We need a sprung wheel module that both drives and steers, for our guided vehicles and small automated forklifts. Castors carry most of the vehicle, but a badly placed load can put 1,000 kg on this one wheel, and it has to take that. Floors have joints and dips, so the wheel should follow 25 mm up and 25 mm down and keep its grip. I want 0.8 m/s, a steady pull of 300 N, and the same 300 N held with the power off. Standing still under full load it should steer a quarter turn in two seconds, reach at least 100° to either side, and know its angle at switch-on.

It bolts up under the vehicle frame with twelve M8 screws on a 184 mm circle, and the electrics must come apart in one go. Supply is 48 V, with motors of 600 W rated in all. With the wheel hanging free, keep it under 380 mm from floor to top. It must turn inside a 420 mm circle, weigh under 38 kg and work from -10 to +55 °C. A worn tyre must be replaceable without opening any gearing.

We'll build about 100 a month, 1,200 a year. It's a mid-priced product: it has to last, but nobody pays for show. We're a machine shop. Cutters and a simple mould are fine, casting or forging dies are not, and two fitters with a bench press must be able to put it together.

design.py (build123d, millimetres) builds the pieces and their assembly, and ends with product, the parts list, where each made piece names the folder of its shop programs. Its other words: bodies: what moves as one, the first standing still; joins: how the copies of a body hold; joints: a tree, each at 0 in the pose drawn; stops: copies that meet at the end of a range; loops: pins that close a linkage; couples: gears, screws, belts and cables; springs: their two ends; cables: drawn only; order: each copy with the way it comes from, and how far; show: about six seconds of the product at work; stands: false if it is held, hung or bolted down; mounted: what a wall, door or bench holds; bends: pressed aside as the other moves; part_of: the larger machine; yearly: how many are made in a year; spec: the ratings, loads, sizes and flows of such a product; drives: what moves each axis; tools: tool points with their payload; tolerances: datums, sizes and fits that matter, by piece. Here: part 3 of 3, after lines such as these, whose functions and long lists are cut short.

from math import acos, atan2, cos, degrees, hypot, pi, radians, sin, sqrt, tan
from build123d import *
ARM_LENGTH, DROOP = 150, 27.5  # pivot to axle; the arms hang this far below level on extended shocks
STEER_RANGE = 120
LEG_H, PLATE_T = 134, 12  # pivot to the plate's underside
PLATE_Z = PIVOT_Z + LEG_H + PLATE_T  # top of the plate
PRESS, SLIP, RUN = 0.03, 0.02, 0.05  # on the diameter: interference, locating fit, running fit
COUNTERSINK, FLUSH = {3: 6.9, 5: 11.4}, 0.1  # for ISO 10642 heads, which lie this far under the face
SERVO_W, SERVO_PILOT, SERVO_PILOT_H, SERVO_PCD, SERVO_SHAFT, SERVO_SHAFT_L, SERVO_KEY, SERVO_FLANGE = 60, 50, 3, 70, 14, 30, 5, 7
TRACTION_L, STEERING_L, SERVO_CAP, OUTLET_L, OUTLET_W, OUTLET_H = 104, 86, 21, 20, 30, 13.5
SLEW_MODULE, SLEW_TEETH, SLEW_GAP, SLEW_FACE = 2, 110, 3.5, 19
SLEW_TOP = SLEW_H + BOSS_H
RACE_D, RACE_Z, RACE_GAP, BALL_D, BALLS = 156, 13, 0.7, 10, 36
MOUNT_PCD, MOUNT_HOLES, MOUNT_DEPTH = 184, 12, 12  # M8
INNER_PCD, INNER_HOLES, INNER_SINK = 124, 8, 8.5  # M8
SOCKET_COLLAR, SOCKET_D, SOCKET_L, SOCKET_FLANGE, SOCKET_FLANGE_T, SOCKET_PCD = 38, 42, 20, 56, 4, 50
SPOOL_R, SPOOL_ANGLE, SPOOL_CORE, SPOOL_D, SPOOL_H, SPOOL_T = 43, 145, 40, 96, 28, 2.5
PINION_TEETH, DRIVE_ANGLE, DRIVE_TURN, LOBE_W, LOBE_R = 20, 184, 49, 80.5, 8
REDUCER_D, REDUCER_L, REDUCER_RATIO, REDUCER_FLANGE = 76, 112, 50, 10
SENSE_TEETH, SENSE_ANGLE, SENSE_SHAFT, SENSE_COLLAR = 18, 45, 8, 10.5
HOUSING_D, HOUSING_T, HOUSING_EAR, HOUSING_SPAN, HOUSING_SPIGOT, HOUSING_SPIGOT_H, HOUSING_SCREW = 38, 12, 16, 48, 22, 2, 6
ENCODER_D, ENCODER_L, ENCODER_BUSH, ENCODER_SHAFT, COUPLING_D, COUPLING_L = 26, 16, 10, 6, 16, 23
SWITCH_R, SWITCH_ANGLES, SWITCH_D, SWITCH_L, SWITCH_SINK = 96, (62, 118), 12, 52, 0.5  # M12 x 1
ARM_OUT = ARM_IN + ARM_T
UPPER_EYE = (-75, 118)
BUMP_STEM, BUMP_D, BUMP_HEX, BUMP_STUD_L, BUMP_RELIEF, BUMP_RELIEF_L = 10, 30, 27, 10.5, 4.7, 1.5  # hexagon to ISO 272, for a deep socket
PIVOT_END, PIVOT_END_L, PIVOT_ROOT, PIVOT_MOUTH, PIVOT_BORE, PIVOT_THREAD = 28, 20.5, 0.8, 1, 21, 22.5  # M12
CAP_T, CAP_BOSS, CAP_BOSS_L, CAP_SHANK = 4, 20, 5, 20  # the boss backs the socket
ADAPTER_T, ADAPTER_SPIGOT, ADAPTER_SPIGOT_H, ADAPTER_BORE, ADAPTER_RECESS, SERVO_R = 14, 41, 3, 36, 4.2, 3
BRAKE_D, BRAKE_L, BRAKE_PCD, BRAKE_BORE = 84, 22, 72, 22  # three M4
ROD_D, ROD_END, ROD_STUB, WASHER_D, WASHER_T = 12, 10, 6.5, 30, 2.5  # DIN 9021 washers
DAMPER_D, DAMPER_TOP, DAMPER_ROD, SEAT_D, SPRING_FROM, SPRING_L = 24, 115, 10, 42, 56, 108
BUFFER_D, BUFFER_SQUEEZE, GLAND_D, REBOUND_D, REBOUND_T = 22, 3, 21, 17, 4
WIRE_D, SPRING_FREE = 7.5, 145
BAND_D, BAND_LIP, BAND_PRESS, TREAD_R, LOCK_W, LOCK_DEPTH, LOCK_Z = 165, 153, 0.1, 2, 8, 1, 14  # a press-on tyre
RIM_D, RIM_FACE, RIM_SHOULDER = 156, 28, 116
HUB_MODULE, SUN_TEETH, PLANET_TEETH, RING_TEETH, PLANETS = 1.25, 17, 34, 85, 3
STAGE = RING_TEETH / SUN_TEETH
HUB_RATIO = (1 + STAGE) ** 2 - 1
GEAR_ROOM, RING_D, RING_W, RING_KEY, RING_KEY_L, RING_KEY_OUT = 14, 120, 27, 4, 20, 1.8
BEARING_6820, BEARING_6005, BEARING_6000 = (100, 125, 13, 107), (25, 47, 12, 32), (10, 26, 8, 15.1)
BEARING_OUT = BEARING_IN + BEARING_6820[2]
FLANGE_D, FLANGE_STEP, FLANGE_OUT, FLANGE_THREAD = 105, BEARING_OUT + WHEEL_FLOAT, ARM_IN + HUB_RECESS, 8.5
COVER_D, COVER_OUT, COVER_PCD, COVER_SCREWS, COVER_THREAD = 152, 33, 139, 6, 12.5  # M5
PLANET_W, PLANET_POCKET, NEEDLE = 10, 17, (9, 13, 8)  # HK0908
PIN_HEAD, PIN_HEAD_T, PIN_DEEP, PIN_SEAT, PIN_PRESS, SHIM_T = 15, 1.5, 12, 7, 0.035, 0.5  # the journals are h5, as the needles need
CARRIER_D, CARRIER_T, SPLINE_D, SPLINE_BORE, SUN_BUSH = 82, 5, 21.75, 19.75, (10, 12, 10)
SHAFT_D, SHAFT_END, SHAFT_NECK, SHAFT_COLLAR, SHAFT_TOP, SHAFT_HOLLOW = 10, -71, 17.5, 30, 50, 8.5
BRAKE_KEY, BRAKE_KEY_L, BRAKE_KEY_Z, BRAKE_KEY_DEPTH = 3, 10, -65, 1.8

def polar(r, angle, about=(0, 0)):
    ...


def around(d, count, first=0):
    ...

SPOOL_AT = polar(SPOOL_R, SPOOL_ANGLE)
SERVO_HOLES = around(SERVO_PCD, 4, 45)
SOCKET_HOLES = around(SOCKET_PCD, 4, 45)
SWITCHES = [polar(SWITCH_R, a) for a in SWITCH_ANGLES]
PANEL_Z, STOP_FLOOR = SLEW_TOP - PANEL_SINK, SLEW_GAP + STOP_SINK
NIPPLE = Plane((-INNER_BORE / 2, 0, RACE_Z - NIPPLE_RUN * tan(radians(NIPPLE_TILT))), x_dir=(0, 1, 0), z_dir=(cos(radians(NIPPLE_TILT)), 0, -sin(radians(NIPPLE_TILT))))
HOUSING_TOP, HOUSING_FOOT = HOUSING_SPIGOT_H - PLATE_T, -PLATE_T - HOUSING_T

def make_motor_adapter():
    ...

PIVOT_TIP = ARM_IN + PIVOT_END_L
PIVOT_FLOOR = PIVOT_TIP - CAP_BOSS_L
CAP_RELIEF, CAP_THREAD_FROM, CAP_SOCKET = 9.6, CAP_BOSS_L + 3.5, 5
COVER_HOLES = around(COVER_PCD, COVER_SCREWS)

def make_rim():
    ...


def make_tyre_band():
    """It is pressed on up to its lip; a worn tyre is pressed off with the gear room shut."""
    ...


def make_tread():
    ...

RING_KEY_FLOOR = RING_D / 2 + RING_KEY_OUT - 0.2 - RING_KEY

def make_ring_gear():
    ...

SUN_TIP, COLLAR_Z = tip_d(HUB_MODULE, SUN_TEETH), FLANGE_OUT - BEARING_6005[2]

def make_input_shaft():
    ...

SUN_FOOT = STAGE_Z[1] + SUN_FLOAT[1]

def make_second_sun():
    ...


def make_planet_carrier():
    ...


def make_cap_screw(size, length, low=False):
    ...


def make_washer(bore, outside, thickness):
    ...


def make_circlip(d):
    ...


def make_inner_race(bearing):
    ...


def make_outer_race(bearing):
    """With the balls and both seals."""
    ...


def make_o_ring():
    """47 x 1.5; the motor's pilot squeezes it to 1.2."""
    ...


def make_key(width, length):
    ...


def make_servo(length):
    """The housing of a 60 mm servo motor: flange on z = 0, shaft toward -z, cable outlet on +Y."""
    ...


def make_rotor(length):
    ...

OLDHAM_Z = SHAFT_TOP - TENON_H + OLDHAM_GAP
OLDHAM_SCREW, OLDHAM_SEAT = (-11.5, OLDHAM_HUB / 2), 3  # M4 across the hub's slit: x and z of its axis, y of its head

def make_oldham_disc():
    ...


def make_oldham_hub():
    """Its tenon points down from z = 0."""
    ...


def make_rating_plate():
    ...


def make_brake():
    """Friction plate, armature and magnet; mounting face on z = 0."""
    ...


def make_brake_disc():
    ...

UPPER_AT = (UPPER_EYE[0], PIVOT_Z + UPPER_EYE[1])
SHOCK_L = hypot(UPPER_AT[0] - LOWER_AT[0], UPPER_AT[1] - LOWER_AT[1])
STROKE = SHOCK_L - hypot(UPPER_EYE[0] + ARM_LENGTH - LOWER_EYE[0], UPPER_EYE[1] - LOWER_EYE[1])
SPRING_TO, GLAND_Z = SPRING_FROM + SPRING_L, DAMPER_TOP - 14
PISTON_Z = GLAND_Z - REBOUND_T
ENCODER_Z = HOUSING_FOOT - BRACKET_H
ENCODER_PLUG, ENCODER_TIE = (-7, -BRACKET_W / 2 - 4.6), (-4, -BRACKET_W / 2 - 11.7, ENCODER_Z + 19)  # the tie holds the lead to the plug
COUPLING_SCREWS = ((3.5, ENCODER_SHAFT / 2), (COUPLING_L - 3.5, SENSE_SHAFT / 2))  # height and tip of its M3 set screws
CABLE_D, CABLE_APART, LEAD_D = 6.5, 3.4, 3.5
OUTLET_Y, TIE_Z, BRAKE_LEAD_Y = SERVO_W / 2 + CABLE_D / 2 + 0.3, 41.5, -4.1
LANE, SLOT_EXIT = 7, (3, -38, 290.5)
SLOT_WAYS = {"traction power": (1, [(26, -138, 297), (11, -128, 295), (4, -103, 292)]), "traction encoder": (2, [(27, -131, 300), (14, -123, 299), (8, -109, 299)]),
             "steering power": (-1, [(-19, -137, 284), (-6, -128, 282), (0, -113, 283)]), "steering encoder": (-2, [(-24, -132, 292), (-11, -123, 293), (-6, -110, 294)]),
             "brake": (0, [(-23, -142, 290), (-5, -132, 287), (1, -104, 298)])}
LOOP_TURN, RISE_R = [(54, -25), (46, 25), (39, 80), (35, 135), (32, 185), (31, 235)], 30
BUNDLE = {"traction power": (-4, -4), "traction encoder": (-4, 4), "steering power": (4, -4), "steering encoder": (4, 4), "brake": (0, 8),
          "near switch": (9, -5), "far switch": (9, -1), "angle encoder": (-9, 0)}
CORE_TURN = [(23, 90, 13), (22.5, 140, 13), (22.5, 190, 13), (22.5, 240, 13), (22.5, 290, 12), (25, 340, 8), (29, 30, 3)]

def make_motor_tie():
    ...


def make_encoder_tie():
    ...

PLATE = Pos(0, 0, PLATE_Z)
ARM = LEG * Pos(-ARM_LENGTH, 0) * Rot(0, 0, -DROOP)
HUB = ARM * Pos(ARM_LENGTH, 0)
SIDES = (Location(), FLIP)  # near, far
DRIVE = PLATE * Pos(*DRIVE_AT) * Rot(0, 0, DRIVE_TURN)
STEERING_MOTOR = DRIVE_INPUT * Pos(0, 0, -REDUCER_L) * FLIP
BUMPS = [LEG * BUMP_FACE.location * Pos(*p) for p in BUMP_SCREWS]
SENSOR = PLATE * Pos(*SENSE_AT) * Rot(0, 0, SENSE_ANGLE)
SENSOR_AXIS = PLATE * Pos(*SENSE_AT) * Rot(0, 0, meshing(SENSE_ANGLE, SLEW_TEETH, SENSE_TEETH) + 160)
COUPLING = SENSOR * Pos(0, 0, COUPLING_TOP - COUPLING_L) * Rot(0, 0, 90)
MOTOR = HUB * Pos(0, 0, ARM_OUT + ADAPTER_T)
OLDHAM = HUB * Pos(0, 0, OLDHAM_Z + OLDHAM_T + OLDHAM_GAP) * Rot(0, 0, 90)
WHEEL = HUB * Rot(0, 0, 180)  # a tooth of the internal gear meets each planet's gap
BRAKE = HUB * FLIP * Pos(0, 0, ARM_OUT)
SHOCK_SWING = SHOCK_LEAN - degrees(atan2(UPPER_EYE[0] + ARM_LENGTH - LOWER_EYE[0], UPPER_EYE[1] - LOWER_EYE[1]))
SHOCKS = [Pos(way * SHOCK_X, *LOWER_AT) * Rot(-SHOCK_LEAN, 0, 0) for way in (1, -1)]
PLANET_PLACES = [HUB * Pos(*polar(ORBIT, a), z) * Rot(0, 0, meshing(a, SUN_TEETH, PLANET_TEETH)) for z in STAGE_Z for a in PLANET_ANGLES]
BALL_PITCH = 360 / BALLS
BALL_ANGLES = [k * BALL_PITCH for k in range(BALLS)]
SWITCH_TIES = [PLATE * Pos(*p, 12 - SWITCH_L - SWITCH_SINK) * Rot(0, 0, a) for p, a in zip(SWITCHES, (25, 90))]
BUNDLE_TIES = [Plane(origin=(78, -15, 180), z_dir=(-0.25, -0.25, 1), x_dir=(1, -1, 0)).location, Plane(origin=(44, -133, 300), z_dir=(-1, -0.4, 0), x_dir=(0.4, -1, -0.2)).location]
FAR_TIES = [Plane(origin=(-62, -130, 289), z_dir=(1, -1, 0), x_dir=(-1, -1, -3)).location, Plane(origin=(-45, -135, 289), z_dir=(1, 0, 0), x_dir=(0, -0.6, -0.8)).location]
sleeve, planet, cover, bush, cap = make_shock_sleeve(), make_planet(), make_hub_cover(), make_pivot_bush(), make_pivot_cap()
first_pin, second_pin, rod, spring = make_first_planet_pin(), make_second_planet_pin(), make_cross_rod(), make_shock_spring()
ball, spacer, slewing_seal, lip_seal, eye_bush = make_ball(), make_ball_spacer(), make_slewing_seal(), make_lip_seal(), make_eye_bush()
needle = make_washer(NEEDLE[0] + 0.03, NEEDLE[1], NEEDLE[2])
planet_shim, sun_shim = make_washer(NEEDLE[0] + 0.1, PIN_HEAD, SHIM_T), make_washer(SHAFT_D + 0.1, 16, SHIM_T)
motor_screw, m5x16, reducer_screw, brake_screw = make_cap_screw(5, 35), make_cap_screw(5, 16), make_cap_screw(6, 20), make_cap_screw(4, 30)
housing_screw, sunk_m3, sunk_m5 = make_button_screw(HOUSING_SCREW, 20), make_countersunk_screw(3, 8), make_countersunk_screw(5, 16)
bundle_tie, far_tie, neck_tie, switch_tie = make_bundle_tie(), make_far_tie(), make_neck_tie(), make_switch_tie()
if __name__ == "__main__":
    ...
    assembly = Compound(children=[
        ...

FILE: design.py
        WHEEL * make_rim(),  # Rim-1
        WHEEL * make_tyre_band(),  # Tyre band-1
        WHEEL * make_tread(),  # Tread-1
        WHEEL * make_ring_gear(),  # Ring gear-1
        WHEEL * Pos(RING_KEY_FLOOR, 0) * make_key(RING_KEY, RING_KEY_L),  # Ring gear key-1
        *[HUB * side * cover for side in SIDES],  # Hub cover
        *[HUB * side * Pos(0, 0, BEARING_OUT) * lip_seal for side in SIDES],  # Hub seal
        *[HUB * side * Pos(*p, COVER_OUT - FLUSH) * sunk_m5 for side in SIDES for p in COVER_HOLES],  # Cover screw
        HUB * make_input_shaft(),  # Input shaft-1
        HUB * Pos(0, 0, COLLAR_Z) * make_inner_race(BEARING_6005),  # Input bearing inner ring-1
        HUB * Pos(0, 0, COLLAR_Z) * make_outer_race(BEARING_6005),  # Input bearing outer ring-1
        HUB * Pos(0, 0, FLANGE_OUT) * make_circlip(BEARING_6005[0]),  # Input circlip-1
        HUB * Pos(0, 0, -FLANGE_OUT) * make_inner_race(BEARING_6000),  # Tail bearing inner ring-1
        HUB * Pos(0, 0, -FLANGE_OUT) * make_outer_race(BEARING_6000),  # Tail bearing outer ring-1
        HUB * make_second_sun(),  # Second sun-1
        HUB * Pos(0, 0, SUN_FOOT + 0.4) * make_washer(SUN_BUSH[0] + PRESS, SUN_BUSH[1] + PRESS, SUN_BUSH[2]),  # Sun bush-1
        *[HUB * Pos(0, 0, z) * sun_shim for z in (-GEAR_ROOM, CARRIER_T / 2)],  # Sun shim
        HUB * make_planet_carrier(),  # Planet carrier-1
        *[at * planet for at in PLANET_PLACES],  # Planet
        *[at * needle for at in PLANET_PLACES],  # Needle bearing
        *[at * Pos(0, 0, -SHIM_T) * planet_shim for at in PLANET_PLACES],  # Planet shim
        *[at * first_pin for at in PLANET_PLACES[:PLANETS]],  # First planet pin
        *[at * second_pin for at in PLANET_PLACES[PLANETS:]],  # Second planet pin
        HUB * Pos(0, 0, OLDHAM_Z) * make_oldham_disc(),  # Oldham disc-1
        OLDHAM * make_oldham_hub(),  # Oldham hub-1
        OLDHAM * Pos(OLDHAM_SCREW[0], OLDHAM_SEAT, OLDHAM_SCREW[1]) * Rot(-90, 0, 0) * make_cap_screw(4, 12),  # Oldham clamp screw-1
        HUB * Pos(0, 0, ARM_OUT) * make_motor_adapter(),  # Motor adapter-1
        MOTOR * Pos(0, 0, -(SERVO_PILOT_H + ADAPTER_RECESS) / 2) * make_o_ring(),  # Motor O-ring-1
        MOTOR * make_servo(TRACTION_L),  # Traction motor-1
        MOTOR * Rot(0, 0, 90) * make_rotor(TRACTION_L),  # Traction rotor-1
        MOTOR * Pos(-SERVO_W / 2, 0, 36.5) * Rot(0, -90, 0) * make_rating_plate(),  # Rating plate-1
        *[MOTOR * Pos(*p, SERVO_FLANGE) * motor_screw for p in SERVO_HOLES],  # Traction motor screw
        BRAKE * make_brake(),  # Brake-1
        BRAKE * make_brake_disc(),  # Brake disc-1
        HUB * Pos(SHAFT_D / 2 - BRAKE_KEY_DEPTH, 0, BRAKE_KEY_Z) * make_key(BRAKE_KEY, BRAKE_KEY_L),  # Brake key-1
        *[BRAKE * Pos(*p, BRAKE_L - 4.5) * brake_screw for p in around(BRAKE_PCD, 3)],  # Brake screw
        MOTOR * Pos(0, 0, TIE_Z) * make_motor_tie(),  # Motor cable tie-1
        *[at * bundle_tie for at in BUNDLE_TIES],  # Cable tie
        *[at * Rot(0, 180 * k, 0) * far_tie for k, at in enumerate(FAR_TIES)],  # Far cable tie
        SENSOR * Pos(0, 0, ENCODER_TIE[2]) * make_encoder_tie(),  # Encoder cable tie-1

        *[at * Pos(0, 0, SPRING_TO + 6.9) * Rot(0, 0, -95) * neck_tie for at in SHOCKS],  # Shock cable tie
        *[at * switch_tie for at in SWITCH_TIES],  # Switch cable tie
    ])


# ================================================================ product
def copies(name, first, last=None):
    """Names of copies: so many from the first, or those from first to last."""
    return [f"{name}-{k}" for k in (range(1, first + 1) if last is None else range(first, last + 1))]


def at(place, *point):
    return [round(v, 3) for v in (place * Pos(*point)).position]


def along(place, *way):
    return [round(v, 4) for v in (place * Pos(*way)).position - place.position]


def made(folder, material, finish, **more):
    return {"folder": folder, "material": material, "finish": finish, **more}


def bought(name, finish="steel", material="steel", **more):
    return {"bought": name, "finish": finish, "material": material, **more}


def thread(male, d, pitch, z0, z1, xy=(0, 0)):
    return {"male": male, "d": d, "pitch": pitch, "from": [*xy, z0], "to": [*xy, z1]}


ALUMINIUM, ALLOY, CASE, C45, SHEET = "aluminium 6061-T6", "alloy steel 42CrMo4", "case-hardening steel 16MnCr5", "steel C45", "steel DC01"
BLACK, BRIGHT = "blackened steel", "stainless steel"
TRACTION = "servo motor 60 mm 48 V 400 W 1.27 N m 3000 rpm with encoder"
STEERING = "servo motor 60 mm 48 V 200 W 0.64 N m 3000 rpm with encoder"
REDUCER = "two-stage planetary reducer 80 mm 50:1 110 N m, 4 kN radial"
BRAKE_UNIT = "spring-applied brake 24 V 12 W 4 N m"
DAMPER = "oil damper 187 mm between eyes"
ENCODER = "multi-turn absolute angle encoder 24 V, 6 mm shaft"
WHEEL_BEARING = "ball bearing 6820-2RS C3 100x125x13"
INPUT_BEARING, TAIL_BEARING = "ball bearing 6005-2RS 25x47x12", "ball bearing 6000-2RS 10x26x8"
TIE = bought("cable tie 4.5 mm", "black plastic", "PA6", flexible=True)
PIECES = {
    "Outer ring": made("outer_ring", ALLOY, BLACK),
    "Inner ring": made("inner_ring", ALLOY, BLACK),
    "Filling plug": made("filling_plug", ALLOY, BLACK),
    "Steering plate": made("steering_plate", ALUMINIUM, "aluminium", threads=[thread(False, SWITCH_D, 1, 0, -PLATE_T, p) for p in SWITCHES]),
    "Hard stop": made("hard_stop", C45, BLACK),
    "Connector panel": made("connector_panel", SHEET, "zinc steel"),
    "Steering pinion": made("steering_pinion", CASE, BLACK),
    "Sensing pinion": made("sensing_pinion", C45, BLACK),
    "Sensor shaft": made("sensor_shaft", "stainless steel 303", BRIGHT),
    "Sensor housing": made("sensor_housing", ALUMINIUM, "aluminium"),
    "Encoder bracket": made("encoder_bracket", SHEET, "black paint"),
    "Leg": made("leg", ALUMINIUM, "aluminium"),
    "Bump stop": made("bump_stop", ALLOY, BLACK, threads=[thread(True, 6, 1, -BUMP_RELIEF_L, -BUMP_STUD_L)]),
    "Cable channel": made("cable_channel", SHEET, "black paint"),
    "Near arm": made("near_arm", ALUMINIUM, "aluminium"),
    "Far arm": made("far_arm", ALUMINIUM, "aluminium"),
    "Motor adapter": made("motor_adapter", ALUMINIUM, "aluminium"),
    "Pivot shaft": made("pivot_shaft", ALLOY, "steel", threads=[thread(False, 12, 1.75, way * PIVOT_FLOOR, way * (PIVOT_TIP - PIVOT_THREAD)) for way in (1, -1)]),
    "Pivot cap": made("pivot_cap", ALLOY, BLACK, threads=[thread(True, 12, 1.75, -CAP_THREAD_FROM, -CAP_SHANK)]),
    "Cross rod": made("cross_rod", ALLOY, BLACK),
    "Shock sleeve": made("shock_sleeve", ALLOY, BLACK),
    "Rim": made("rim", C45, BLACK),
    "Tyre band": made("tyre_band", C45, BLACK),
    "Tread": made("tread", "rubber", "#b9661a plastic"),  # polyurethane rubber (AU) of 93 Shore A, cured on the phosphated and primed band
    "Ring gear": made("ring_gear", ALLOY, "steel"),
    "Hub cover": made("hub_cover", C45, BLACK),
    "Near hub flange": made("near_hub_flange", C45, "steel"),
    "Far hub flange": made("far_hub_flange", C45, "steel"),
    "Input shaft": made("input_shaft", CASE, "steel"),
    "Second sun": made("second_sun", CASE, "steel"),
    "Planet carrier": made("planet_carrier", ALLOY, "steel"),
    "Planet": made("planet", CASE, "steel"),
    "First planet pin": made("first_planet_pin", "bearing steel 100Cr6", "steel"),
    "Second planet pin": made("second_planet_pin", "bearing steel 100Cr6", "steel"),
    "Cable spool": made("cable_spool", ALUMINIUM, "aluminium"),
    "Traction motor": bought(TRACTION, "#16171c paint", "aluminium", grams=1100),
    "Traction rotor": bought(TRACTION, grams=350),
    "Rating plate": bought("self-adhesive motor rating plate", "#dfe2ee plastic", "PET"),
    "Steering motor": bought(STEERING, "#16171c paint", "aluminium", grams=850),
    "Steering rotor": bought(STEERING, grams=250),
    "Steering reducer": bought(REDUCER, "aluminium", "aluminium", grams=1900, threads=[thread(False, 5, 0.8, -REDUCER_L, 12 - REDUCER_L, p) for p in SERVO_HOLES]),
    "Reducer output shaft": bought(REDUCER, grams=480, threads=[thread(False, 6, 1, SERVO_SHAFT_L, SERVO_SHAFT_L - 16)]),
    "Reducer input hub": bought(REDUCER, grams=220),
    "Brake": bought(BRAKE_UNIT, "zinc steel", grams=700),
    "Brake disc": bought(BRAKE_UNIT, "dark grey plastic", grams=80),
    # Each shock is bought complete, filled and with its spring on; its parts stand here one by one
    "Damper body": bought(DAMPER, "chrome", grams=280, threads=[thread(False, GLAND_D, 1, DAMPER_TOP - 4, GLAND_Z)]),
    "Damper gland": bought("damper rod guide with seal M21x1", "chrome", threads=[thread(True, GLAND_D, 1, DAMPER_TOP - 4, GLAND_Z)]),
    "Damper rod": bought(DAMPER, "chrome", grams=75, threads=[thread(True, DAMPER_ROD, 1.25, SPRING_TO + 10, SPRING_TO - 4)]),
    "Shock head": bought("damper top eye with spring seat M10x1.25", "zinc steel", threads=[thread(False, DAMPER_ROD, 1.25, SPRING_TO - 4, SPRING_TO + 12)]),
    "Shock spring": bought(f"compression spring of the coil-over shock, SiCr wire {WIRE_D}, free length {SPRING_FREE}, 8 active coils, barrel-shaped, ends ground, shot-peened, preset, 52.1 N/mm", "#d8102c paint", "spring steel"),
    "Helper spring": bought("polyurethane elastomer spring ISO 10069-1 25x10.5x40, 95 Shore A, 500 N/mm", "black rubber", "rubber"),
    "Bump buffer": bought("damper bump buffer for 10 mm rod", "black rubber", "rubber"),
    "Rebound buffer": bought("damper rebound stop for 10 mm rod", "white plastic", "acetal (POM)"),
    "Angle encoder": bought(ENCODER, "black plastic", "PBT-GF30", grams=40, threads=[thread(True, ENCODER_BUSH, 0.75, 0, 7.5)]),
    "Encoder shaft": bought(ENCODER, BRIGHT, grams=8),
    "Encoder nut": bought("panel nut M10x0.75", "zinc steel", threads=[thread(False, ENCODER_BUSH, 0.75, 0, 2.5)]),
    "Beam coupling": bought("beam coupling 16x23, 8 to 6 mm", "aluminium", "aluminium",
                            threads=[{"male": False, "d": 3, "pitch": 0.5, "from": [COUPLING_D / 2, 0, z], "to": [tip, 0, z]} for z, tip in COUPLING_SCREWS]),
    "Oldham hub": bought("Oldham coupling 33 mm, clamp hub for a keyed 14 mm shaft", "aluminium", "aluminium",
                         threads=[{"male": False, "d": 4, "pitch": 0.7, "from": [OLDHAM_SCREW[0], -0.5, OLDHAM_SCREW[1]], "to": [OLDHAM_SCREW[0], -11.5, OLDHAM_SCREW[1]]}]),
    "Oldham disc": bought("Oldham coupling 33 mm, hollow disc, 5 N m, 0.2 mm offset", "black plastic", "acetal (POM)"),
    "Sensor spacer": bought("spacer ring 8x10.5x4.5"),
    "Distance ring": bought("spacer ring 13.5x16x2.5"),
    "Inner distance ring": bought("spacer ring 8x10.5x2.5"),  # ground to one length with the outer one
    # A switch of longer range would see the ring's underside all the way round
    "Limit switch": bought("inductive proximity switch M12x1 24 V PNP, flush, range 2 mm", "chrome", "brass", grams=25, threads=[thread(True, SWITCH_D, 1, 0, 5 - SWITCH_L)]),
    "Switch nut": {"bought": "ISO4035 M12x1"},
    "Hybrid socket": bought("keyed push-pull hybrid panel socket with an eight-hole gland, 8 pins 63 V 40 A, 24 pins 30 V 3 A", "chrome", "aluminium", grams=90,
                            threads=[thread(False, 3, 0.5, 0, -SOCKET_FLANGE_T, p) for p in SOCKET_HOLES]),
    "Slewing ball": {"bought": "BALL 10"},
    "Ball spacer": bought("cupped slewing ring spacer for 10 mm balls", "white plastic", "PA6"),
    "Slewing seal": bought("slewing ring lip seal NBR", "black rubber", "rubber NBR"),
    "Grease nipple": bought("grease nipple DIN 71412 C M6x1, 90 degrees", "zinc steel", threads=[thread(True, 6, 1, 0, -5.5)]),
    # The gear room takes 45 g of NLGI 1 gear grease through its nipple; the vent lets out air and spent grease, and the sealed bearings keep it from motor and brake
    "Hub grease nipple": bought("cup grease nipple DIN 3405 A M6x1", "zinc steel", threads=[thread(True, 6, 1, 0, -5.5)]),
    "Hub vent": bought("grease relief vent M6x1, 0.2 bar", "zinc steel", threads=[thread(True, 6, 1, 0, -5.5)]),
    "Wheel bearing inner ring": bought(WHEEL_BEARING, grams=115),
    "Wheel bearing outer ring": bought(WHEEL_BEARING, grams=195),
    "Input bearing inner ring": bought(INPUT_BEARING, grams=27),
    "Input bearing outer ring": bought(INPUT_BEARING, grams=53),
    "Tail bearing inner ring": bought(TAIL_BEARING, grams=6),
    "Tail bearing outer ring": bought(TAIL_BEARING, grams=13),
    **{f"Sensor bearing {ring} ring": {"bought": "BEARING 688"} for ring in ("inner", "outer")},
    "Needle bearing": bought("drawn cup needle bearing HK0908", grams=3),
    "Sun bush": bought("plain bush 10x12x10, PTFE-lined bronze", "bronze", "phosphor bronze"),
    "Pivot bush": bought("flanged plain bush ISO 3547 35x39x26, PTFE-lined bronze", "bronze", "phosphor bronze"),
    "Eye bush": bought("plain bush 16x18x15, PTFE-lined bronze", "bronze", "phosphor bronze"),
    "Planet shim": bought("shim ring DIN 988 9x15x0.5"),
    "Sun shim": bought("shim ring DIN 988 10x16x0.5"),
    "Hub seal": bought("rotary shaft lip seal 105x120x7 NBR", "black rubber", "rubber NBR"),
    "Motor O-ring": {"bought": "ORING 47x1.5", "material": "rubber NBR"},
    "Ring gear key": bought("parallel key DIN 6885 A 4x4x20"),
    "Brake key": bought("parallel key DIN 6885 A 3x3x10"),
    "Eye washer": bought("washer DIN 9021 M10", "zinc steel"),
    "Pinion washer": bought("shaft end washer 6.6x24x3", "zinc steel"),
    **{name: bought(f"circlip DIN 471 {d}", BLACK, "spring steel", flexible=True) for name, d in (("Rod circlip", 10), ("Sleeve circlip", 20), ("Input circlip", 25))},
    "Wheel retaining ring": bought("flat wire retaining ring for a 100 mm shaft, 98x106x1.5", BLACK, "spring steel", flexible=True),
    # Every screw, set screw and nut, both pivot caps and both bump stops are set with medium thread lock
    "Leg screw": bought("low-head cap screw DIN 7984 M8x20 10.9", BLACK, threads=[thread(True, 8, 1.25, 0, -20)]),
    **{name: {"bought": size, "finish": BLACK} for name, size in (
        ("Ring screw", "ISO4762 M8x25"), ("Stop screw", "ISO10642 M5x16"), ("Panel screw, thread lock", "ISO10642 M3x8"), ("Socket screw", "ISO10642 M3x8"), ("Reducer screw", "ISO4762 M6x20"),
        ("Spool screw", "ISO4762 M6x20"),
        ("Steering motor screw", "ISO4762 M5x16"), ("Pinion screw, thread lock", "ISO7380 M6x16"), ("Pinion set screw", "ISO4026 M4x10"), ("Coupling set screw", "ISO4026 M3x4"),
        ("Housing screw", "ISO7380 M6x20"), ("Channel screw", "ISO4762 M6x25"), ("Channel nut", "ISO4032 M6"), ("Hub screw", "ISO4762 M6x16"),
        ("Cover screw", "ISO10642 M5x16"), ("Oldham clamp screw", "ISO4762 M4x12"), ("Brake screw", "ISO4762 M4x30"))},
    "Traction motor screw": {"bought": "ISO4762 M5x35", "finish": BRIGHT},
    "Plug pin": {"bought": "ISO2338 4x20"},
    "Leg dowel": {"bought": "ISO2338 6x16"},
    "Hub dowel": {"bought": "ISO2338 6x16"},
    **{name: TIE for name in ("Motor cable tie", "Cable tie", "Far cable tie", "Encoder cable tie", "Shock cable tie", "Switch cable tie")},
}

BODIES = {
    "vehicle ring": ["Outer ring-1", "Hard stop-2", *copies("Stop screw", 3, 4), "Connector panel-1", *copies("Panel screw, thread lock", 4), "Hybrid socket-1", *copies("Socket screw", 4)],
    "turret": ["Inner ring-1", *copies("Slewing ball", BALLS), *copies("Ball spacer", BALLS), *copies("Slewing seal", 2), "Filling plug-1", "Plug pin-1", "Grease nipple-1",
               *copies("Ring screw", INNER_HOLES), "Steering plate-1", "Hard stop-1", *copies("Stop screw", 2), *copies("Limit switch", 2), *copies("Switch nut", 2), *copies("Switch cable tie", 2),
               "Steering reducer-1", *copies("Reducer screw", 4), "Steering motor-1", *copies("Steering motor screw", 4), "Cable spool-1", "Spool screw-1",
               "Sensor housing-1", *copies("Sensor bearing outer ring", 2), "Distance ring-1", "Encoder bracket-1", *copies("Housing screw", 2), "Angle encoder-1", "Encoder nut-1", "Encoder cable tie-1",
               *copies("Bump stop", 2), *copies("Helper spring", 2),
               "Leg-1", *copies("Leg screw", 6), *copies("Leg dowel", 2), "Cable channel-1", *copies("Channel screw", 2), *copies("Channel nut", 2), *copies("Pivot bush", 2), "Cable tie-2", *copies("Far cable tie", 2),
               "Cross rod-1", *(c for name in ("Shock sleeve", "Sleeve circlip", "Eye washer", "Rod circlip") for c in copies(name, 2))],
    "steering pinion": ["Steering pinion-1", "Reducer output shaft-1", "Pinion washer-1", "Pinion screw, thread lock-1"],
    "steering rotor": ["Steering rotor-1", "Reducer input hub-1"],
    "sensing pinion": ["Sensing pinion-1", "Pinion set screw-1", "Sensor shaft-1", *copies("Sensor bearing inner ring", 2), "Inner distance ring-1", "Sensor spacer-1", "Beam coupling-1", *copies("Coupling set screw", 2), "Encoder shaft-1"],
    "swing arms": ["Near arm-1", "Far arm-1", "Pivot shaft-1", *copies("Pivot cap", 2), "Cross rod-2", *(c for name in ("Shock sleeve", "Sleeve circlip", "Eye washer", "Rod circlip") for c in copies(name, 3, 4)),
                   "Near hub flange-1", "Far hub flange-1", *copies("Hub screw", 8), *copies("Hub dowel", 2), *copies("Wheel bearing inner ring", 2), "Input bearing outer ring-1", "Tail bearing outer ring-1",
                   *copies("Second planet pin", PLANETS), *copies("Planet shim", 4, 6), "Sun shim-1", "Motor adapter-1", "Motor O-ring-1", "Traction motor-1", "Rating plate-1", *copies("Traction motor screw", 4),
                   *copies("Wheel retaining ring", 2), "Hub grease nipple-1", "Hub vent-1", "Brake-1", *copies("Brake screw", 3), "Motor cable tie-1", "Cable tie-1"],
    "wheel": ["Rim-1", "Tyre band-1", "Tread-1", "Ring gear-1", "Ring gear key-1", *copies("Wheel bearing outer ring", 2), *copies("Hub cover", 2), *copies("Hub seal", 2), *copies("Cover screw", 2 * COVER_SCREWS)],
    "traction rotor": ["Traction rotor-1", "Oldham hub-1", "Oldham clamp screw-1", "Oldham disc-1", "Input shaft-1", "Input bearing inner ring-1", "Tail bearing inner ring-1", "Input circlip-1",
                       "Sun shim-2", "Brake disc-1", "Brake key-1"],
    "carrier": ["Planet carrier-1", "Second sun-1", "Sun bush-1", *copies("First planet pin", PLANETS), *copies("Planet shim", PLANETS)],
    **{f"planet {k}": [f"Planet-{k}", f"Needle bearing-{k}"] for k in range(1, 7)},
    **{f"{side} shock rod": [f"{name}-{k}" for name in ("Shock head", "Eye bush", "Damper rod", "Bump buffer", "Rebound buffer", "Shock spring", "Shock cable tie")] for k, side in ((1, "near"), (2, "far"))},
    **{f"{side} shock body": [f"Damper body-{k}", f"Eye bush-{k + 2}", f"Damper gland-{k}"] for k, side in ((1, "near"), (2, "far"))},
}

X, UP, NEAR, FAR, DOWN = [1, 0, 0], [0, 0, 1], [1, 0, 0], [-1, 0, 0], [0, 0, -1]
SHOCK_WAY = along(SHOCKS[0], 0, 0, 1)
SHOCK_SIDES = list(zip((1, 2), ("near", "far"), SHOCKS))


def hinge(name, on, moves, point, axis, **more):
    return {"name": name, "type": "hinge", "on": on, "moves": moves, "at": point, "axis": axis, **more}


# Steering: the controller ends the range; a switch sees the ring's hard stop from 134 degrees on, until that meets the plate's at 146
# Suspension: the coil springs keep the wheel on the floor, and the helper springs cushion the end of its travel; under the wheel's full rating the arms rest on the bump stops
JOINTS = [
    hinge("steering", "vehicle ring", "turret", at(PLATE, 0, 0, RACE_Z), UP, range=[-STEER_RANGE, STEER_RANGE]),
    hinge("steering pinion", "turret", "steering pinion", at(DRIVE, 0, 0, -PLATE_T - 10), UP),
    hinge("steering rotor", "turret", "steering rotor", at(STEERING_MOTOR, 0, 0, 10), UP),
    hinge("sensing pinion", "turret", "sensing pinion", at(SENSOR, 0, 0, HOUSING_FOOT + HOUSING_T / 2), UP),
    hinge("suspension", "turret", "swing arms", at(ARM, 0, 0, 0), X, range=[0, DROOP], holds_by="load"),  # the vehicle's weight lifts the arms, the springs return them
    hinge("traction", "swing arms", "wheel", at(HUB, 0, 0, 0), X),
    hinge("traction rotor", "swing arms", "traction rotor", at(HUB, 0, 0, COLLAR_Z + 6), X),
    hinge("carrier", "swing arms", "carrier", at(HUB, 0, 0, -5), X),
    *(hinge(f"planet {k + 1}", "carrier" if k < PLANETS else "swing arms", f"planet {k + 1}", at(place, 0, 0, NEEDLE[2] / 2), X) for k, place in enumerate(PLANET_PLACES)),
    *(hinge(f"{side} shock eye", "turret", f"{side} shock rod", at(place, 0, 0, SHOCK_L), X, range=[0, round(SHOCK_SWING, 2)]) for _, side, place in SHOCK_SIDES),
    *({"name": f"{side} shock", "type": "slide", "on": f"{side} shock rod", "moves": f"{side} shock body", "at": at(place, 0, 0, PISTON_Z), "axis": SHOCK_WAY, "range": [0, round(STROKE, 2)]} for _, side, place in SHOCK_SIDES),
]

COUPLES = [
    {"follows": "steering pinion", "drive": "steering", "ratio": SLEW_TEETH / PINION_TEETH, "between": ["Steering pinion-1", "Outer ring-1"]},
    {"follows": "steering rotor", "drive": "steering pinion", "ratio": REDUCER_RATIO, "between": ["Reducer input hub-1", "Reducer output shaft-1"], "unit": True},
    {"follows": "sensing pinion", "drive": "steering", "ratio": SLEW_TEETH / SENSE_TEETH, "between": ["Sensing pinion-1", "Outer ring-1"]},
    *({"follows": f"planet {k}", "drive": "traction", "ratio": RING_TEETH / PLANET_TEETH, "between": [f"Planet-{k}", "Ring gear-1"]} for k in (4, 5, 6)),
    {"follows": "carrier", "drive": "planet 4", "ratio": -PLANET_TEETH / SUN_TEETH, "between": ["Second sun-1", "Planet-4"]},
    *({"follows": f"planet {k}", "drive": "traction", "ratio": (1 + STAGE) * RING_TEETH / PLANET_TEETH, "between": [f"Planet-{k}", "Ring gear-1"]} for k in (1, 2, 3)),
    {"follows": "traction rotor", "drive": "planet 1", "ratio": -HUB_RATIO / ((1 + STAGE) * RING_TEETH / PLANET_TEETH), "between": ["Input shaft-1", "Planet-1"]},
]

JOINS = [
    ["Tread-1", "Tyre band-1", "overmould"], ["Tyre band-1", "Rim-1", "press"], ["Ring gear-1", "Rim-1", "press"], ["Sun bush-1", "Second sun-1", "press"],
    ["Planet carrier-1", "Second sun-1", "press"], ["Oldham hub-1", "Traction rotor-1", "clamp"],
    ["Plug pin-1", "Inner ring-1", "press"], ["Rating plate-1", "Traction motor-1", "glue"], ["Input bearing inner ring-1", "Input shaft-1", "press"],
    ["Input circlip-1", "Input shaft-1", "snap"], ["Motor cable tie-1", "Traction motor-1", "tie"], ["Encoder cable tie-1", "Angle encoder-1", "tie"],
    *([f"Needle bearing-{k}", f"Planet-{k}", "press"] for k in range(1, 7)),
    *([pin, "Planet carrier-1", "press"] for pin in copies("First planet pin", PLANETS)),
    *([pin, "Far hub flange-1", "press"] for pin in copies("Second planet pin", PLANETS)),
    *(join for k, flange in ((1, "Near hub flange-1"), (2, "Far hub flange-1")) for join in (
        [f"Pivot bush-{k}", "Leg-1", "press"], [f"Leg dowel-{k}", "Leg-1", "press"], [f"Hub dowel-{k}", flange, "press"], [f"Hub seal-{k}", f"Hub cover-{k}", "press"],
        [f"Wheel bearing outer ring-{k}", "Rim-1", "press"], [f"Sensor bearing inner ring-{k}", "Sensor shaft-1", "press"], [f"Bump buffer-{k}", f"Damper rod-{k}", "press"],
        [f"Wheel retaining ring-{k}", flange, "snap"], [f"Helper spring-{k}", f"Bump stop-{k}", "press"],
        [f"Eye bush-{k}", f"Shock head-{k}", "press"], [f"Eye bush-{k + 2}", f"Damper body-{k}", "press"],
        [f"Shock cable tie-{k}", f"Shock head-{k}", "tie"], [f"Switch cable tie-{k}", f"Limit switch-{k}", "tie"])),
    *([f"Sleeve circlip-{k}", f"Shock sleeve-{k}", "snap"] for k in range(1, 5)),
]


def put(names, way, travel):
    return {"put": [names] if isinstance(names, str) else names, "from": way, "travel": travel}


def filled(name, angle):
    """A ball or spacer goes in by the filling hole and is pushed round the raceway, the shorter way."""
    return {**put(name, [-1, 0, 0], 45), "turn": {"at": at(PLATE, 0, 0, RACE_Z), "axis": UP, "angle": (180 - angle) % 360 - 180}}


def filling():
    """From the far side to the hole; the last ball goes in between two spacers that are pushed back into the row's play."""
    row = [(f"Slewing ball-{k + 1}", a) for k, a in enumerate(BALL_ANGLES) if k] + [(f"Ball spacer-{k + 1}", a + BALL_PITCH / 2) for k, a in enumerate(BALL_ANGLES)]
    return [*(filled(name, angle) for name, angle in sorted(row, key=lambda piece: abs(piece[1] - 180))),
            {**put("Slewing ball-1", [-1, 0, 0], 45), "aside": {"Ball spacer-1": [0, 1.5, 0], f"Ball spacer-{BALLS}": [0, -1.5, 0]}}]


def planets(first):
    numbers = (first, first + PLANETS - 1)
    return [put(copies("Planet shim", *numbers), NEAR, 20),
            *(step for k in range(first, first + PLANETS) for step in ({"group": f"planet {k}", "steps": [{"put": [f"Planet-{k}"]}, put(f"Needle bearing-{k}", NEAR, 15)]}, put(f"@planet {k}", NEAR, 25)))]


def bearing(name, k, way, travel):
    return put([f"{name} bearing inner ring-{k}", f"{name} bearing outer ring-{k}"], way, travel)


def closing(k, way):
    """The seal is pressed in last, up to the bearing's outer ring."""
    return [put(f"Hub cover-{k}", way, 70), put(copies("Cover screw", (k - 1) * COVER_SCREWS + 1, k * COVER_SCREWS), way, 20), put(f"Hub seal-{k}", way, 60)]


def shock(k):
    """As its own maker builds it."""
    return {"group": f"shock {k}", "steps": [{"put": [f"Damper body-{k}", f"Damper rod-{k}"]}, put(f"Rebound buffer-{k}", SHOCK_WAY, 85), put(f"Damper gland-{k}", SHOCK_WAY, 80),
                                             put(f"Bump buffer-{k}", SHOCK_WAY, 45), put(f"Shock spring-{k}", SHOCK_WAY, 125), put(f"Shock head-{k}", SHOCK_WAY, 20),
                                             put([f"Eye bush-{k}", f"Eye bush-{k + 2}"], NEAR, 25)]}


def both_sides(name, travel, each=1):
    return [put(copies(name, side * each + 1, (side + 1) * each), way, travel) for side, way in enumerate((NEAR, FAR))]


def on_rods(name, travel):
    return [put([f"{name}-{k}", f"{name}-{k + 2}"], way, travel) for k, way in ((1, NEAR), (2, FAR))]


ORDER = [
    {"put": ["Leg-1"]}, *both_sides("Pivot bush", 30), put("Pivot shaft-1", NEAR, 95),
    *(put(copies(name, 2), along(BUMPS[0], 0, 0, 1), travel) for name, travel in (("Bump stop", 15), ("Helper spring", 40))),
    put("Cable channel-1", [0, -1, 0], 70), *both_sides("Channel screw", 30),
    *({"put": [f"Channel nut-{k}"], "path": [[way * 11, 0, 0], [0, -40, 0]]} for k, way in ((1, -1), (2, 1))),
    {"group": "hub", "steps": [
        {"put": ["Far hub flange-1"]}, bearing("Wheel", 2, NEAR, 20), put("Wheel retaining ring-2", NEAR, 10), *planets(4), put(copies("Second planet pin", PLANETS), NEAR, 25),
        {"group": "wheel", "steps": [{"put": ["Rim-1"]}, {"group": "tyre", "steps": [{"put": ["Tyre band-1"]}, {"put": ["Tread-1"], "in_place": "poured"}]}, put("@tyre", NEAR, 70),
                                     {"group": "ring gear", "steps": [{"put": ["Ring gear-1"]}, put("Ring gear key-1", along(WHEEL, 1, 0, 0), 8)]}, put("@ring gear", NEAR, 50)]},
        put("@wheel", NEAR, 45), put("Sun shim-1", NEAR, 50),
        {"group": "carrier", "steps": [{"put": ["Second sun-1"]}, put("Sun bush-1", NEAR, 20), put("Planet carrier-1", NEAR, 10), *planets(1), put(copies("First planet pin", PLANETS), NEAR, 20)]},
        put("@carrier", NEAR, 50), put("Sun shim-2", NEAR, 35), put("Input shaft-1", NEAR, 115),
        {"group": "near flange", "steps": [{"put": ["Near hub flange-1"]}, bearing("Wheel", 1, FAR, 20), put("Wheel retaining ring-1", FAR, 10)]}, put("@near flange", NEAR, 60),
        bearing("Input", 1, NEAR, 45), put("Input circlip-1", NEAR, 30), bearing("Tail", 1, FAR, 50), *closing(1, NEAR), *closing(2, FAR), *both_sides("Hub dowel", 15),
        put("Far arm-1", FAR, 50), put(copies("Hub screw", 5, 8), FAR, 30), put(["Hub grease nipple-1", "Hub vent-1"], FAR, 10)]},
    put("@hub", FAR, 140), put("Near arm-1", NEAR, 40), put(copies("Hub screw", 4), NEAR, 30), *both_sides("Pivot cap", 25),
    put("Brake key-1", along(HUB, 1, 0, 0), 5), put(["Brake-1", "Brake disc-1"], FAR, 25), put(copies("Brake screw", 3), FAR, 45),
    *(step for k in range(1, 5) for step in ({"group": f"sleeve {k}", "steps": [{"put": [f"Shock sleeve-{k}"]}, put(f"Sleeve circlip-{k}", (FAR, NEAR)[k % 2], 50)]}, put(f"@sleeve {k}", (FAR, NEAR)[k % 2], 45))),
    put(copies("Cross rod", 2), NEAR, 220), shock(1), put("@shock 1", NEAR, 50), shock(2), put("@shock 2", FAR, 50), *on_rods("Eye washer", 10), *on_rods("Rod circlip", 8),
    put("Oldham disc-1", NEAR, 20), put("Motor adapter-1", NEAR, 20), put("Motor O-ring-1", NEAR, 10),
    {"group": "traction motor", "steps": [{"put": ["Traction motor-1", "Traction rotor-1"]}, put("Rating plate-1", along(MOTOR, -1, 0, 0), 5),
                                          put("Oldham hub-1", FAR, 30), put("Oldham clamp screw-1", along(OLDHAM, 0, 1, 0), 25)]},
    put("@traction motor", NEAR, 40), put(copies("Traction motor screw", 4), NEAR, 130),
    put(copies("Leg dowel", 2), UP, 15), put("Steering plate-1", UP, 30), put(copies("Leg screw", 6), UP, 30),
    put(["Steering reducer-1", "Reducer output shaft-1", "Reducer input hub-1"], DOWN, 40), put(copies("Reducer screw", 4), DOWN, 125),
    put(["Steering motor-1", "Steering rotor-1"], DOWN, 40), put(copies("Steering motor screw", 4), DOWN, 100),
    put("Hard stop-1", UP, 10), put(copies("Stop screw", 2), UP, 20), put(copies("Limit switch", 2), DOWN, 20), put(copies("Switch nut", 2), DOWN, 45),
    put("Cable spool-1", DOWN, 10), put("Spool screw-1", UP, 25),
    # The sensor's bearings are pressed onto the bare shaft by their inner rings, with its collar on the anvil; the set then slides into the housing
    {"group": "angle sensor", "steps": [
        {"put": ["Sensor housing-1"]},
        {"group": "sensor spindle", "steps": [{"put": ["Sensor shaft-1"]}, bearing("Sensor", 1, DOWN, 30), put(["Inner distance ring-1", "Distance ring-1"], DOWN, 25), bearing("Sensor", 2, DOWN, 22)]},
        put("@sensor spindle", UP, 35), put("Sensor spacer-1", DOWN, 20), put("Beam coupling-1", DOWN, 15),
        {"group": "encoder", "steps": [{"put": ["Encoder bracket-1"]}, put(["Angle encoder-1", "Encoder shaft-1"], DOWN, 40), put("Encoder nut-1", UP, 20)]}, put("@encoder", DOWN, 30),
        put(copies("Coupling set screw", 2), along(COUPLING, 1, 0, 0), 15)]},
    put("@angle sensor", DOWN, 45), put(copies("Housing screw", 2), DOWN, 25),
    {"group": "slewing ring", "steps": [
        {"put": ["Inner ring-1"]}, {"put": copies("Slewing seal", 2), "in_place": "wound"}, put("Outer ring-1", UP, 25),
        *filling(), put("Filling plug-1", [-1, 0, 0], 30), put("Plug pin-1", UP, 25), put("Grease nipple-1", along(NIPPLE.location, 0, 0, 1), 10),
        put("Hard stop-2", DOWN, 10), put(copies("Stop screw", 3, 4), DOWN, 20)]},
    put("@slewing ring", UP, 30), put(copies("Ring screw", INNER_HOLES), UP, 40),
    put("Steering pinion-1", UP, 35), put("Pinion washer-1", UP, 10), put("Pinion screw, thread lock-1", UP, 20),
    put("Sensing pinion-1", UP, 25), put("Pinion set screw-1", along(SENSOR_AXIS, 1, 0, 0), 20),
    {"group": "panel", "steps": [{"put": ["Connector panel-1"]}, put("Hybrid socket-1", DOWN, 10), put(copies("Socket screw", 4), UP, 12)]},
    put("@panel", UP, 30), put(copies("Panel screw, thread lock", 4), UP, 12),
    {"put": ["Motor cable tie-1", "Encoder cable tie-1", *(c for name in ("Cable tie", "Far cable tie", "Shock cable tie", "Switch cable tie") for c in copies(name, 2))], "in_place": "tied"},
]


def headings(points):
    """The way that a smooth line runs at each of its points."""
    steps = [(b - a).normalized() for a, b in zip(points, points[1:])]
    return [(a + b).normalized() for a, b in zip(steps[:1] + steps, steps + steps[-1:])]


def cable(d, stops, finish="black rubber"):
    """stops: (body, point), or (body, point, direction); between them it runs toward the next."""
    ways = headings([Vector(s[1]) for s in stops])
    return {"d": d, "finish": finish, "through": [[s[0], list(s[1]), list(s[2]) if len(s) > 2 else [round(v, 3) for v in way]] for s, way in zip(stops, ways)]}


def turret(*points):
    return [("turret", p) for p in points]


def loop_places():
    """Places along the middle of the service loop, once round the spool and up into the socket: Z along it, X toward the spool."""
    top, side = PLATE_Z + PANEL_Z - SOCKET_L, SPOOL_ANGLE + degrees(acos(RISE_R / SPOOL_R))
    rise = [Plane((*polar(RISE_R * (1 - sin(radians(a))), side), top - RISE_R * cos(radians(a))), x_dir=polar(1, side - 90), z_dir=(*polar(-cos(radians(a)), side), sin(radians(a)))) for a in (0, 45, 90)]
    points = [Vector(*polar(r, a, SPOOL_AT), top - RISE_R) for r, a in LOOP_TURN]
    ways = headings([Vector(SLOT_EXIT[0], SLOT_EXIT[1], top - RISE_R), *points, rise[0].origin])[1:]
    return [plane.location for plane in (*(Plane(p, x_dir=(-way.Y, way.X, 0), z_dir=way) for p, way in zip(points, ways)), *rise)]


LOOP = loop_places()


def round_spool(lead, first=0):
    """From that place of the loop on, the lead lies untied in the bundle; the socket's gland holds its end."""
    return [("vehicle ring" if place is LOOP[-1] else "turret", at(place, *BUNDLE[lead], 0), along(place, 0, 0, 1)) for place in LOOP[first:]]


def round_core(lead):
    """A switch's lead goes round the spool's core, then joins the bundle on its inner side."""
    level = LOOP[0].position.Z + BUNDLE[lead][1]
    return [*turret(*(at(Pos(), *polar(r, a, SPOOL_AT), level + h) for r, a, h in CORE_TURN)), *round_spool(lead, 2)]


def through_slot(lead):
    """Into the leg's slot, and side by side over the upper cross rod, which keeps the leads off the wheel; behind it they close up."""
    lane, bend = SLOT_WAYS[lead]
    x, y, z = SLOT_EXIT
    return [*turret(*bend), ("turret", (lane * LANE, UPPER_EYE[0], UPPER_AT[1] + (ROD_D + CABLE_D) / 2 + 0.2), (0, 1, 0)),
            *turret((x + lane * (LANE - 1), y, z + BUNDLE[lead][1])), *round_spool(lead)]


def traction_cable(way, lead):
    s, ahead = way * CABLE_APART, along(MOTOR, 0, 0, -1)
    return cable(CABLE_D, [("swing arms", at(MOTOR, -s, OUTLET_Y + 4, TRACTION_L - OUTLET_L - 0.5), ahead), ("swing arms", at(MOTOR, -s, OUTLET_Y, TIE_Z), ahead),
                           ("swing arms", (93 + 0.4 * s, -8 - s, 146)), ("swing arms", at(BUNDLE_TIES[0], s, 0, 0), along(BUNDLE_TIES[0], 0, 0, 1)),
                           *turret((67 + s, -53, 253), (67 + s, -78, 272.5), (67 + 0.7 * s, -103, 287 - 0.8 * s), (64 + 0.3 * s, -122 - 0.5 * s, 297 - 0.7 * s)),
                           ("turret", at(BUNDLE_TIES[1], s, 0, 0), along(BUNDLE_TIES[1], 0, 0, 1)), *through_slot(lead)])


def through_far_ties(x, y):
    return [("turret", at(tie, x, y, 0), along(tie, 0, 0, 1)) for tie in FAR_TIES]


def steering_cable(way, lead):
    s = way * CABLE_APART
    return cable(CABLE_D, [("turret", at(STEERING_MOTOR, s, OUTLET_Y, STEERING_L - OUTLET_L - 0.5), UP), ("turret", at(STEERING_MOTOR, s, OUTLET_Y + 3, 10), UP),
                           *turret((-146, -55, 218 - s), (-122, -58, 238 - s), (-96, -46, 246 - s), (-73, -48, 252 - s), (-65, -62, 261 - s), (-64, -80, 270 - s), (-65, -108, 283 - s)),
                           *through_far_ties(s, 0), *through_slot(lead)])


def switch_cable(n, *onward):
    tie, lead = SWITCH_TIES[n], -(SWITCH_D + LEAD_D) / 2
    return cable(LEAD_D, [("turret", at(tie, 0, 0, -12), DOWN), ("turret", at(tie, 4.5, -1, -26), DOWN), ("turret", at(tie, 0.5, lead / 2, -34), along(tie, -1, -0.6, 0)), ("turret", at(tie, -4, lead + 1, -25), UP),
                          ("turret", at(tie, 0, lead, 0), UP), *onward], "dark grey plastic")


# Supply and signals, all from the vehicle by one keyed plug in the fixed socket; the leads below it are made for torsion of 360 degrees a metre, and take the steering in their service loop:
#   48 V, 12.5 A (38 A peak, for 3 s) from the traction servo drive: power pins 1 to 4 (40 A), the motor's own 4 x 1.5 mm2, to the traction motor
#   48 V, 6 A (12 A peak, the drive's limit, which gives 320 N m) from the steering servo drive: power pins 5 to 8, 4 x 1 mm2, to the steering motor
#   5 V, 0.2 A from each drive's feedback port: signal pins 1 to 6 (traction) and 7 to 12 (steering), shielded, to the motors' encoders
#   24 V, 0.5 A from the traction drive's brake output: signal pins 13 and 14, to the brake, which closes without power
#   24 V, 0.1 A from the vehicle controller: signal pins 15 to 18 to the angle encoder, 19 to 24 to the two limit switches
#   Each of these rails has its fuse in the vehicle, and the fourth core of each power cable bonds its motor's frame.
#   A 24 W converter, packed with the module and fitted in the vehicle, makes the 24 V from the 48 V.
#   The vehicle's stop circuit takes the torque off both drives by two channels and drops the brake.
ENCODER_LEAD = at(SENSOR, 5, -21, ENCODER_Z + 10)
CABLES = [
    traction_cable(1, "traction power"), traction_cable(-1, "traction encoder"), steering_cable(1, "steering power"), steering_cable(-1, "steering encoder"),
    cable(4, [("swing arms", at(BRAKE, *polar(BRAKE_D / 2, -135), 15), along(BRAKE, *polar(1, -135), 0)), ("swing arms", (-76, -36, 170)),
              *turret((-69, -46, 225), (-70, -58, 250), (-68, -80, 270), (-69, -108, 283)), *through_far_ties(0, BRAKE_LEAD_Y), *through_slot("brake")]),
    switch_cable(0, *turret((46, 73, 290), (38, 59, 300), (20, 44, 301), (0, 42, 300.5)), *round_core("near switch")),
    switch_cable(1, *turret((-31, 87, 290), (-14, 90, 297.5), (1, 85, 300), (7, 70, 301), (1, 56, 301), (-14, 50.5, 301)), *round_core("far switch")),
    cable(5, [("turret", ENCODER_LEAD), ("turret", at(SENSOR, *ENCODER_TIE), along(SENSOR, -0.4, 0, 0.9)), ("turret", at(SENSOR, -22, -20, ENCODER_Z + 35)), *turret((60, 55, 294), (20, 62, 293)),
              *round_spool("angle encoder", 2)]),
    *(cable(1.8, [("turret", at(SENSOR, 4, -12.4, ENCODER_Z - 9 + 3 * k), along(SENSOR, 0.3, -0.95, 0)), ("turret", at(SENSOR, 6 + 3 * k, -19, ENCODER_Z - 3 + 3 * k), UP), ("turret", ENCODER_LEAD, along(SENSOR, -0.7, -0.1, 0.7))], colour)
      for k, colour in enumerate(("yellow plastic", "brown plastic", "blue plastic"))),
]

product = {
    "name": "AGV steering drive wheel module",
    "yearly": 1200,
    "part_of": "automated guided vehicle",
    "stands": False,
    "mounted": ["Outer ring-1"],
    "pieces": PIECES,
    "bodies": BODIES,
    "joins": JOINS,
    "joints": JOINTS,
    "couples": COUPLES,
    "loops": [{"between": [f"{side} shock body", "swing arms"], "at": at(place, 0, 0, 0), "axis": X} for _, side, place in SHOCK_SIDES],
    "springs": [{"copy": f"Shock spring-{k}", "from": [f"{side} shock body", at(place, 0, 0, SPRING_FROM)], "to": [f"{side} shock rod", at(place, 0, 0, SPRING_TO)]} for k, side, place in SHOCK_SIDES],
    "stops": [{"joint": "suspension", "at": 0, "between": ["Rebound buffer-1", "Damper gland-1"]},
              *({"joint": "suspension", "at": DROOP, "between": [f"{side.title()} arm-1", f"Bump stop-{k}"]} for k, side, _ in SHOCK_SIDES),
              *({"joint": f"{side} shock", "at": 0, "between": [f"Rebound buffer-{k}", f"Damper gland-{k}"]} for k, side, _ in SHOCK_SIDES)],
    "bends": [pair for k, side, _ in SHOCK_SIDES for pair in ([f"Bump buffer-{k}", f"Damper gland-{k}"], [f"Helper spring-{k}", f"{side.title()} arm-1"])],
    "drives": [
        {"joint": "steering", "by": ["Steering motor-1", "Steering rotor-1"], "rated": 160, "peak": 320, "speed": 65, "brake": False},
        {"joint": "traction", "by": ["Traction motor-1", "Traction rotor-1"], "rated": 37, "peak": 110, "speed": 514, "brake": True},
    ],
    "tools": [{"on": "Outer ring-1", "at": at(PLATE, 0, 0, SLEW_TOP), "payload_kg": 1000}],  # the vehicle's weight on the module
    "cables": CABLES,
    "order": ORDER,
    # The tyre's press fit alone carries drive and brake, so the bands of both its faces lie evenly about their sizes
    "tolerances": {"Tyre band": {"features": [{"at": [0, RIM_D / 2, 0], "size": "JS8"}]}, "Rim": {"features": [{"at": [0, (RIM_D + BAND_PRESS) / 2, 0], "size": "js6"}]}},
    "show": [
        {"move": {"traction": -90, "steering": 110, "suspension": DROOP}, "seconds": 1.7},
        {"move": {"traction": -270, "steering": -110, "suspension": DROOP / 3}, "seconds": 3.4},
        {"move": {"traction": -360, "steering": 0, "suspension": 0}, "seconds": 1.7},
    ],
    "spec": {"grams": 34000, "volts": 48, "watts": 600, "celsius": [-10, 55], "mates": [["Outer ring-1", f"PCD {MOUNT_PCD}"]],
             "loads": [{"on": "Tread-1", "newtons": 9810, "way": UP, "at": at(Pos(), 0, -ARM_LENGTH * (1 - cos(radians(DROOP))), 0)}]},
}
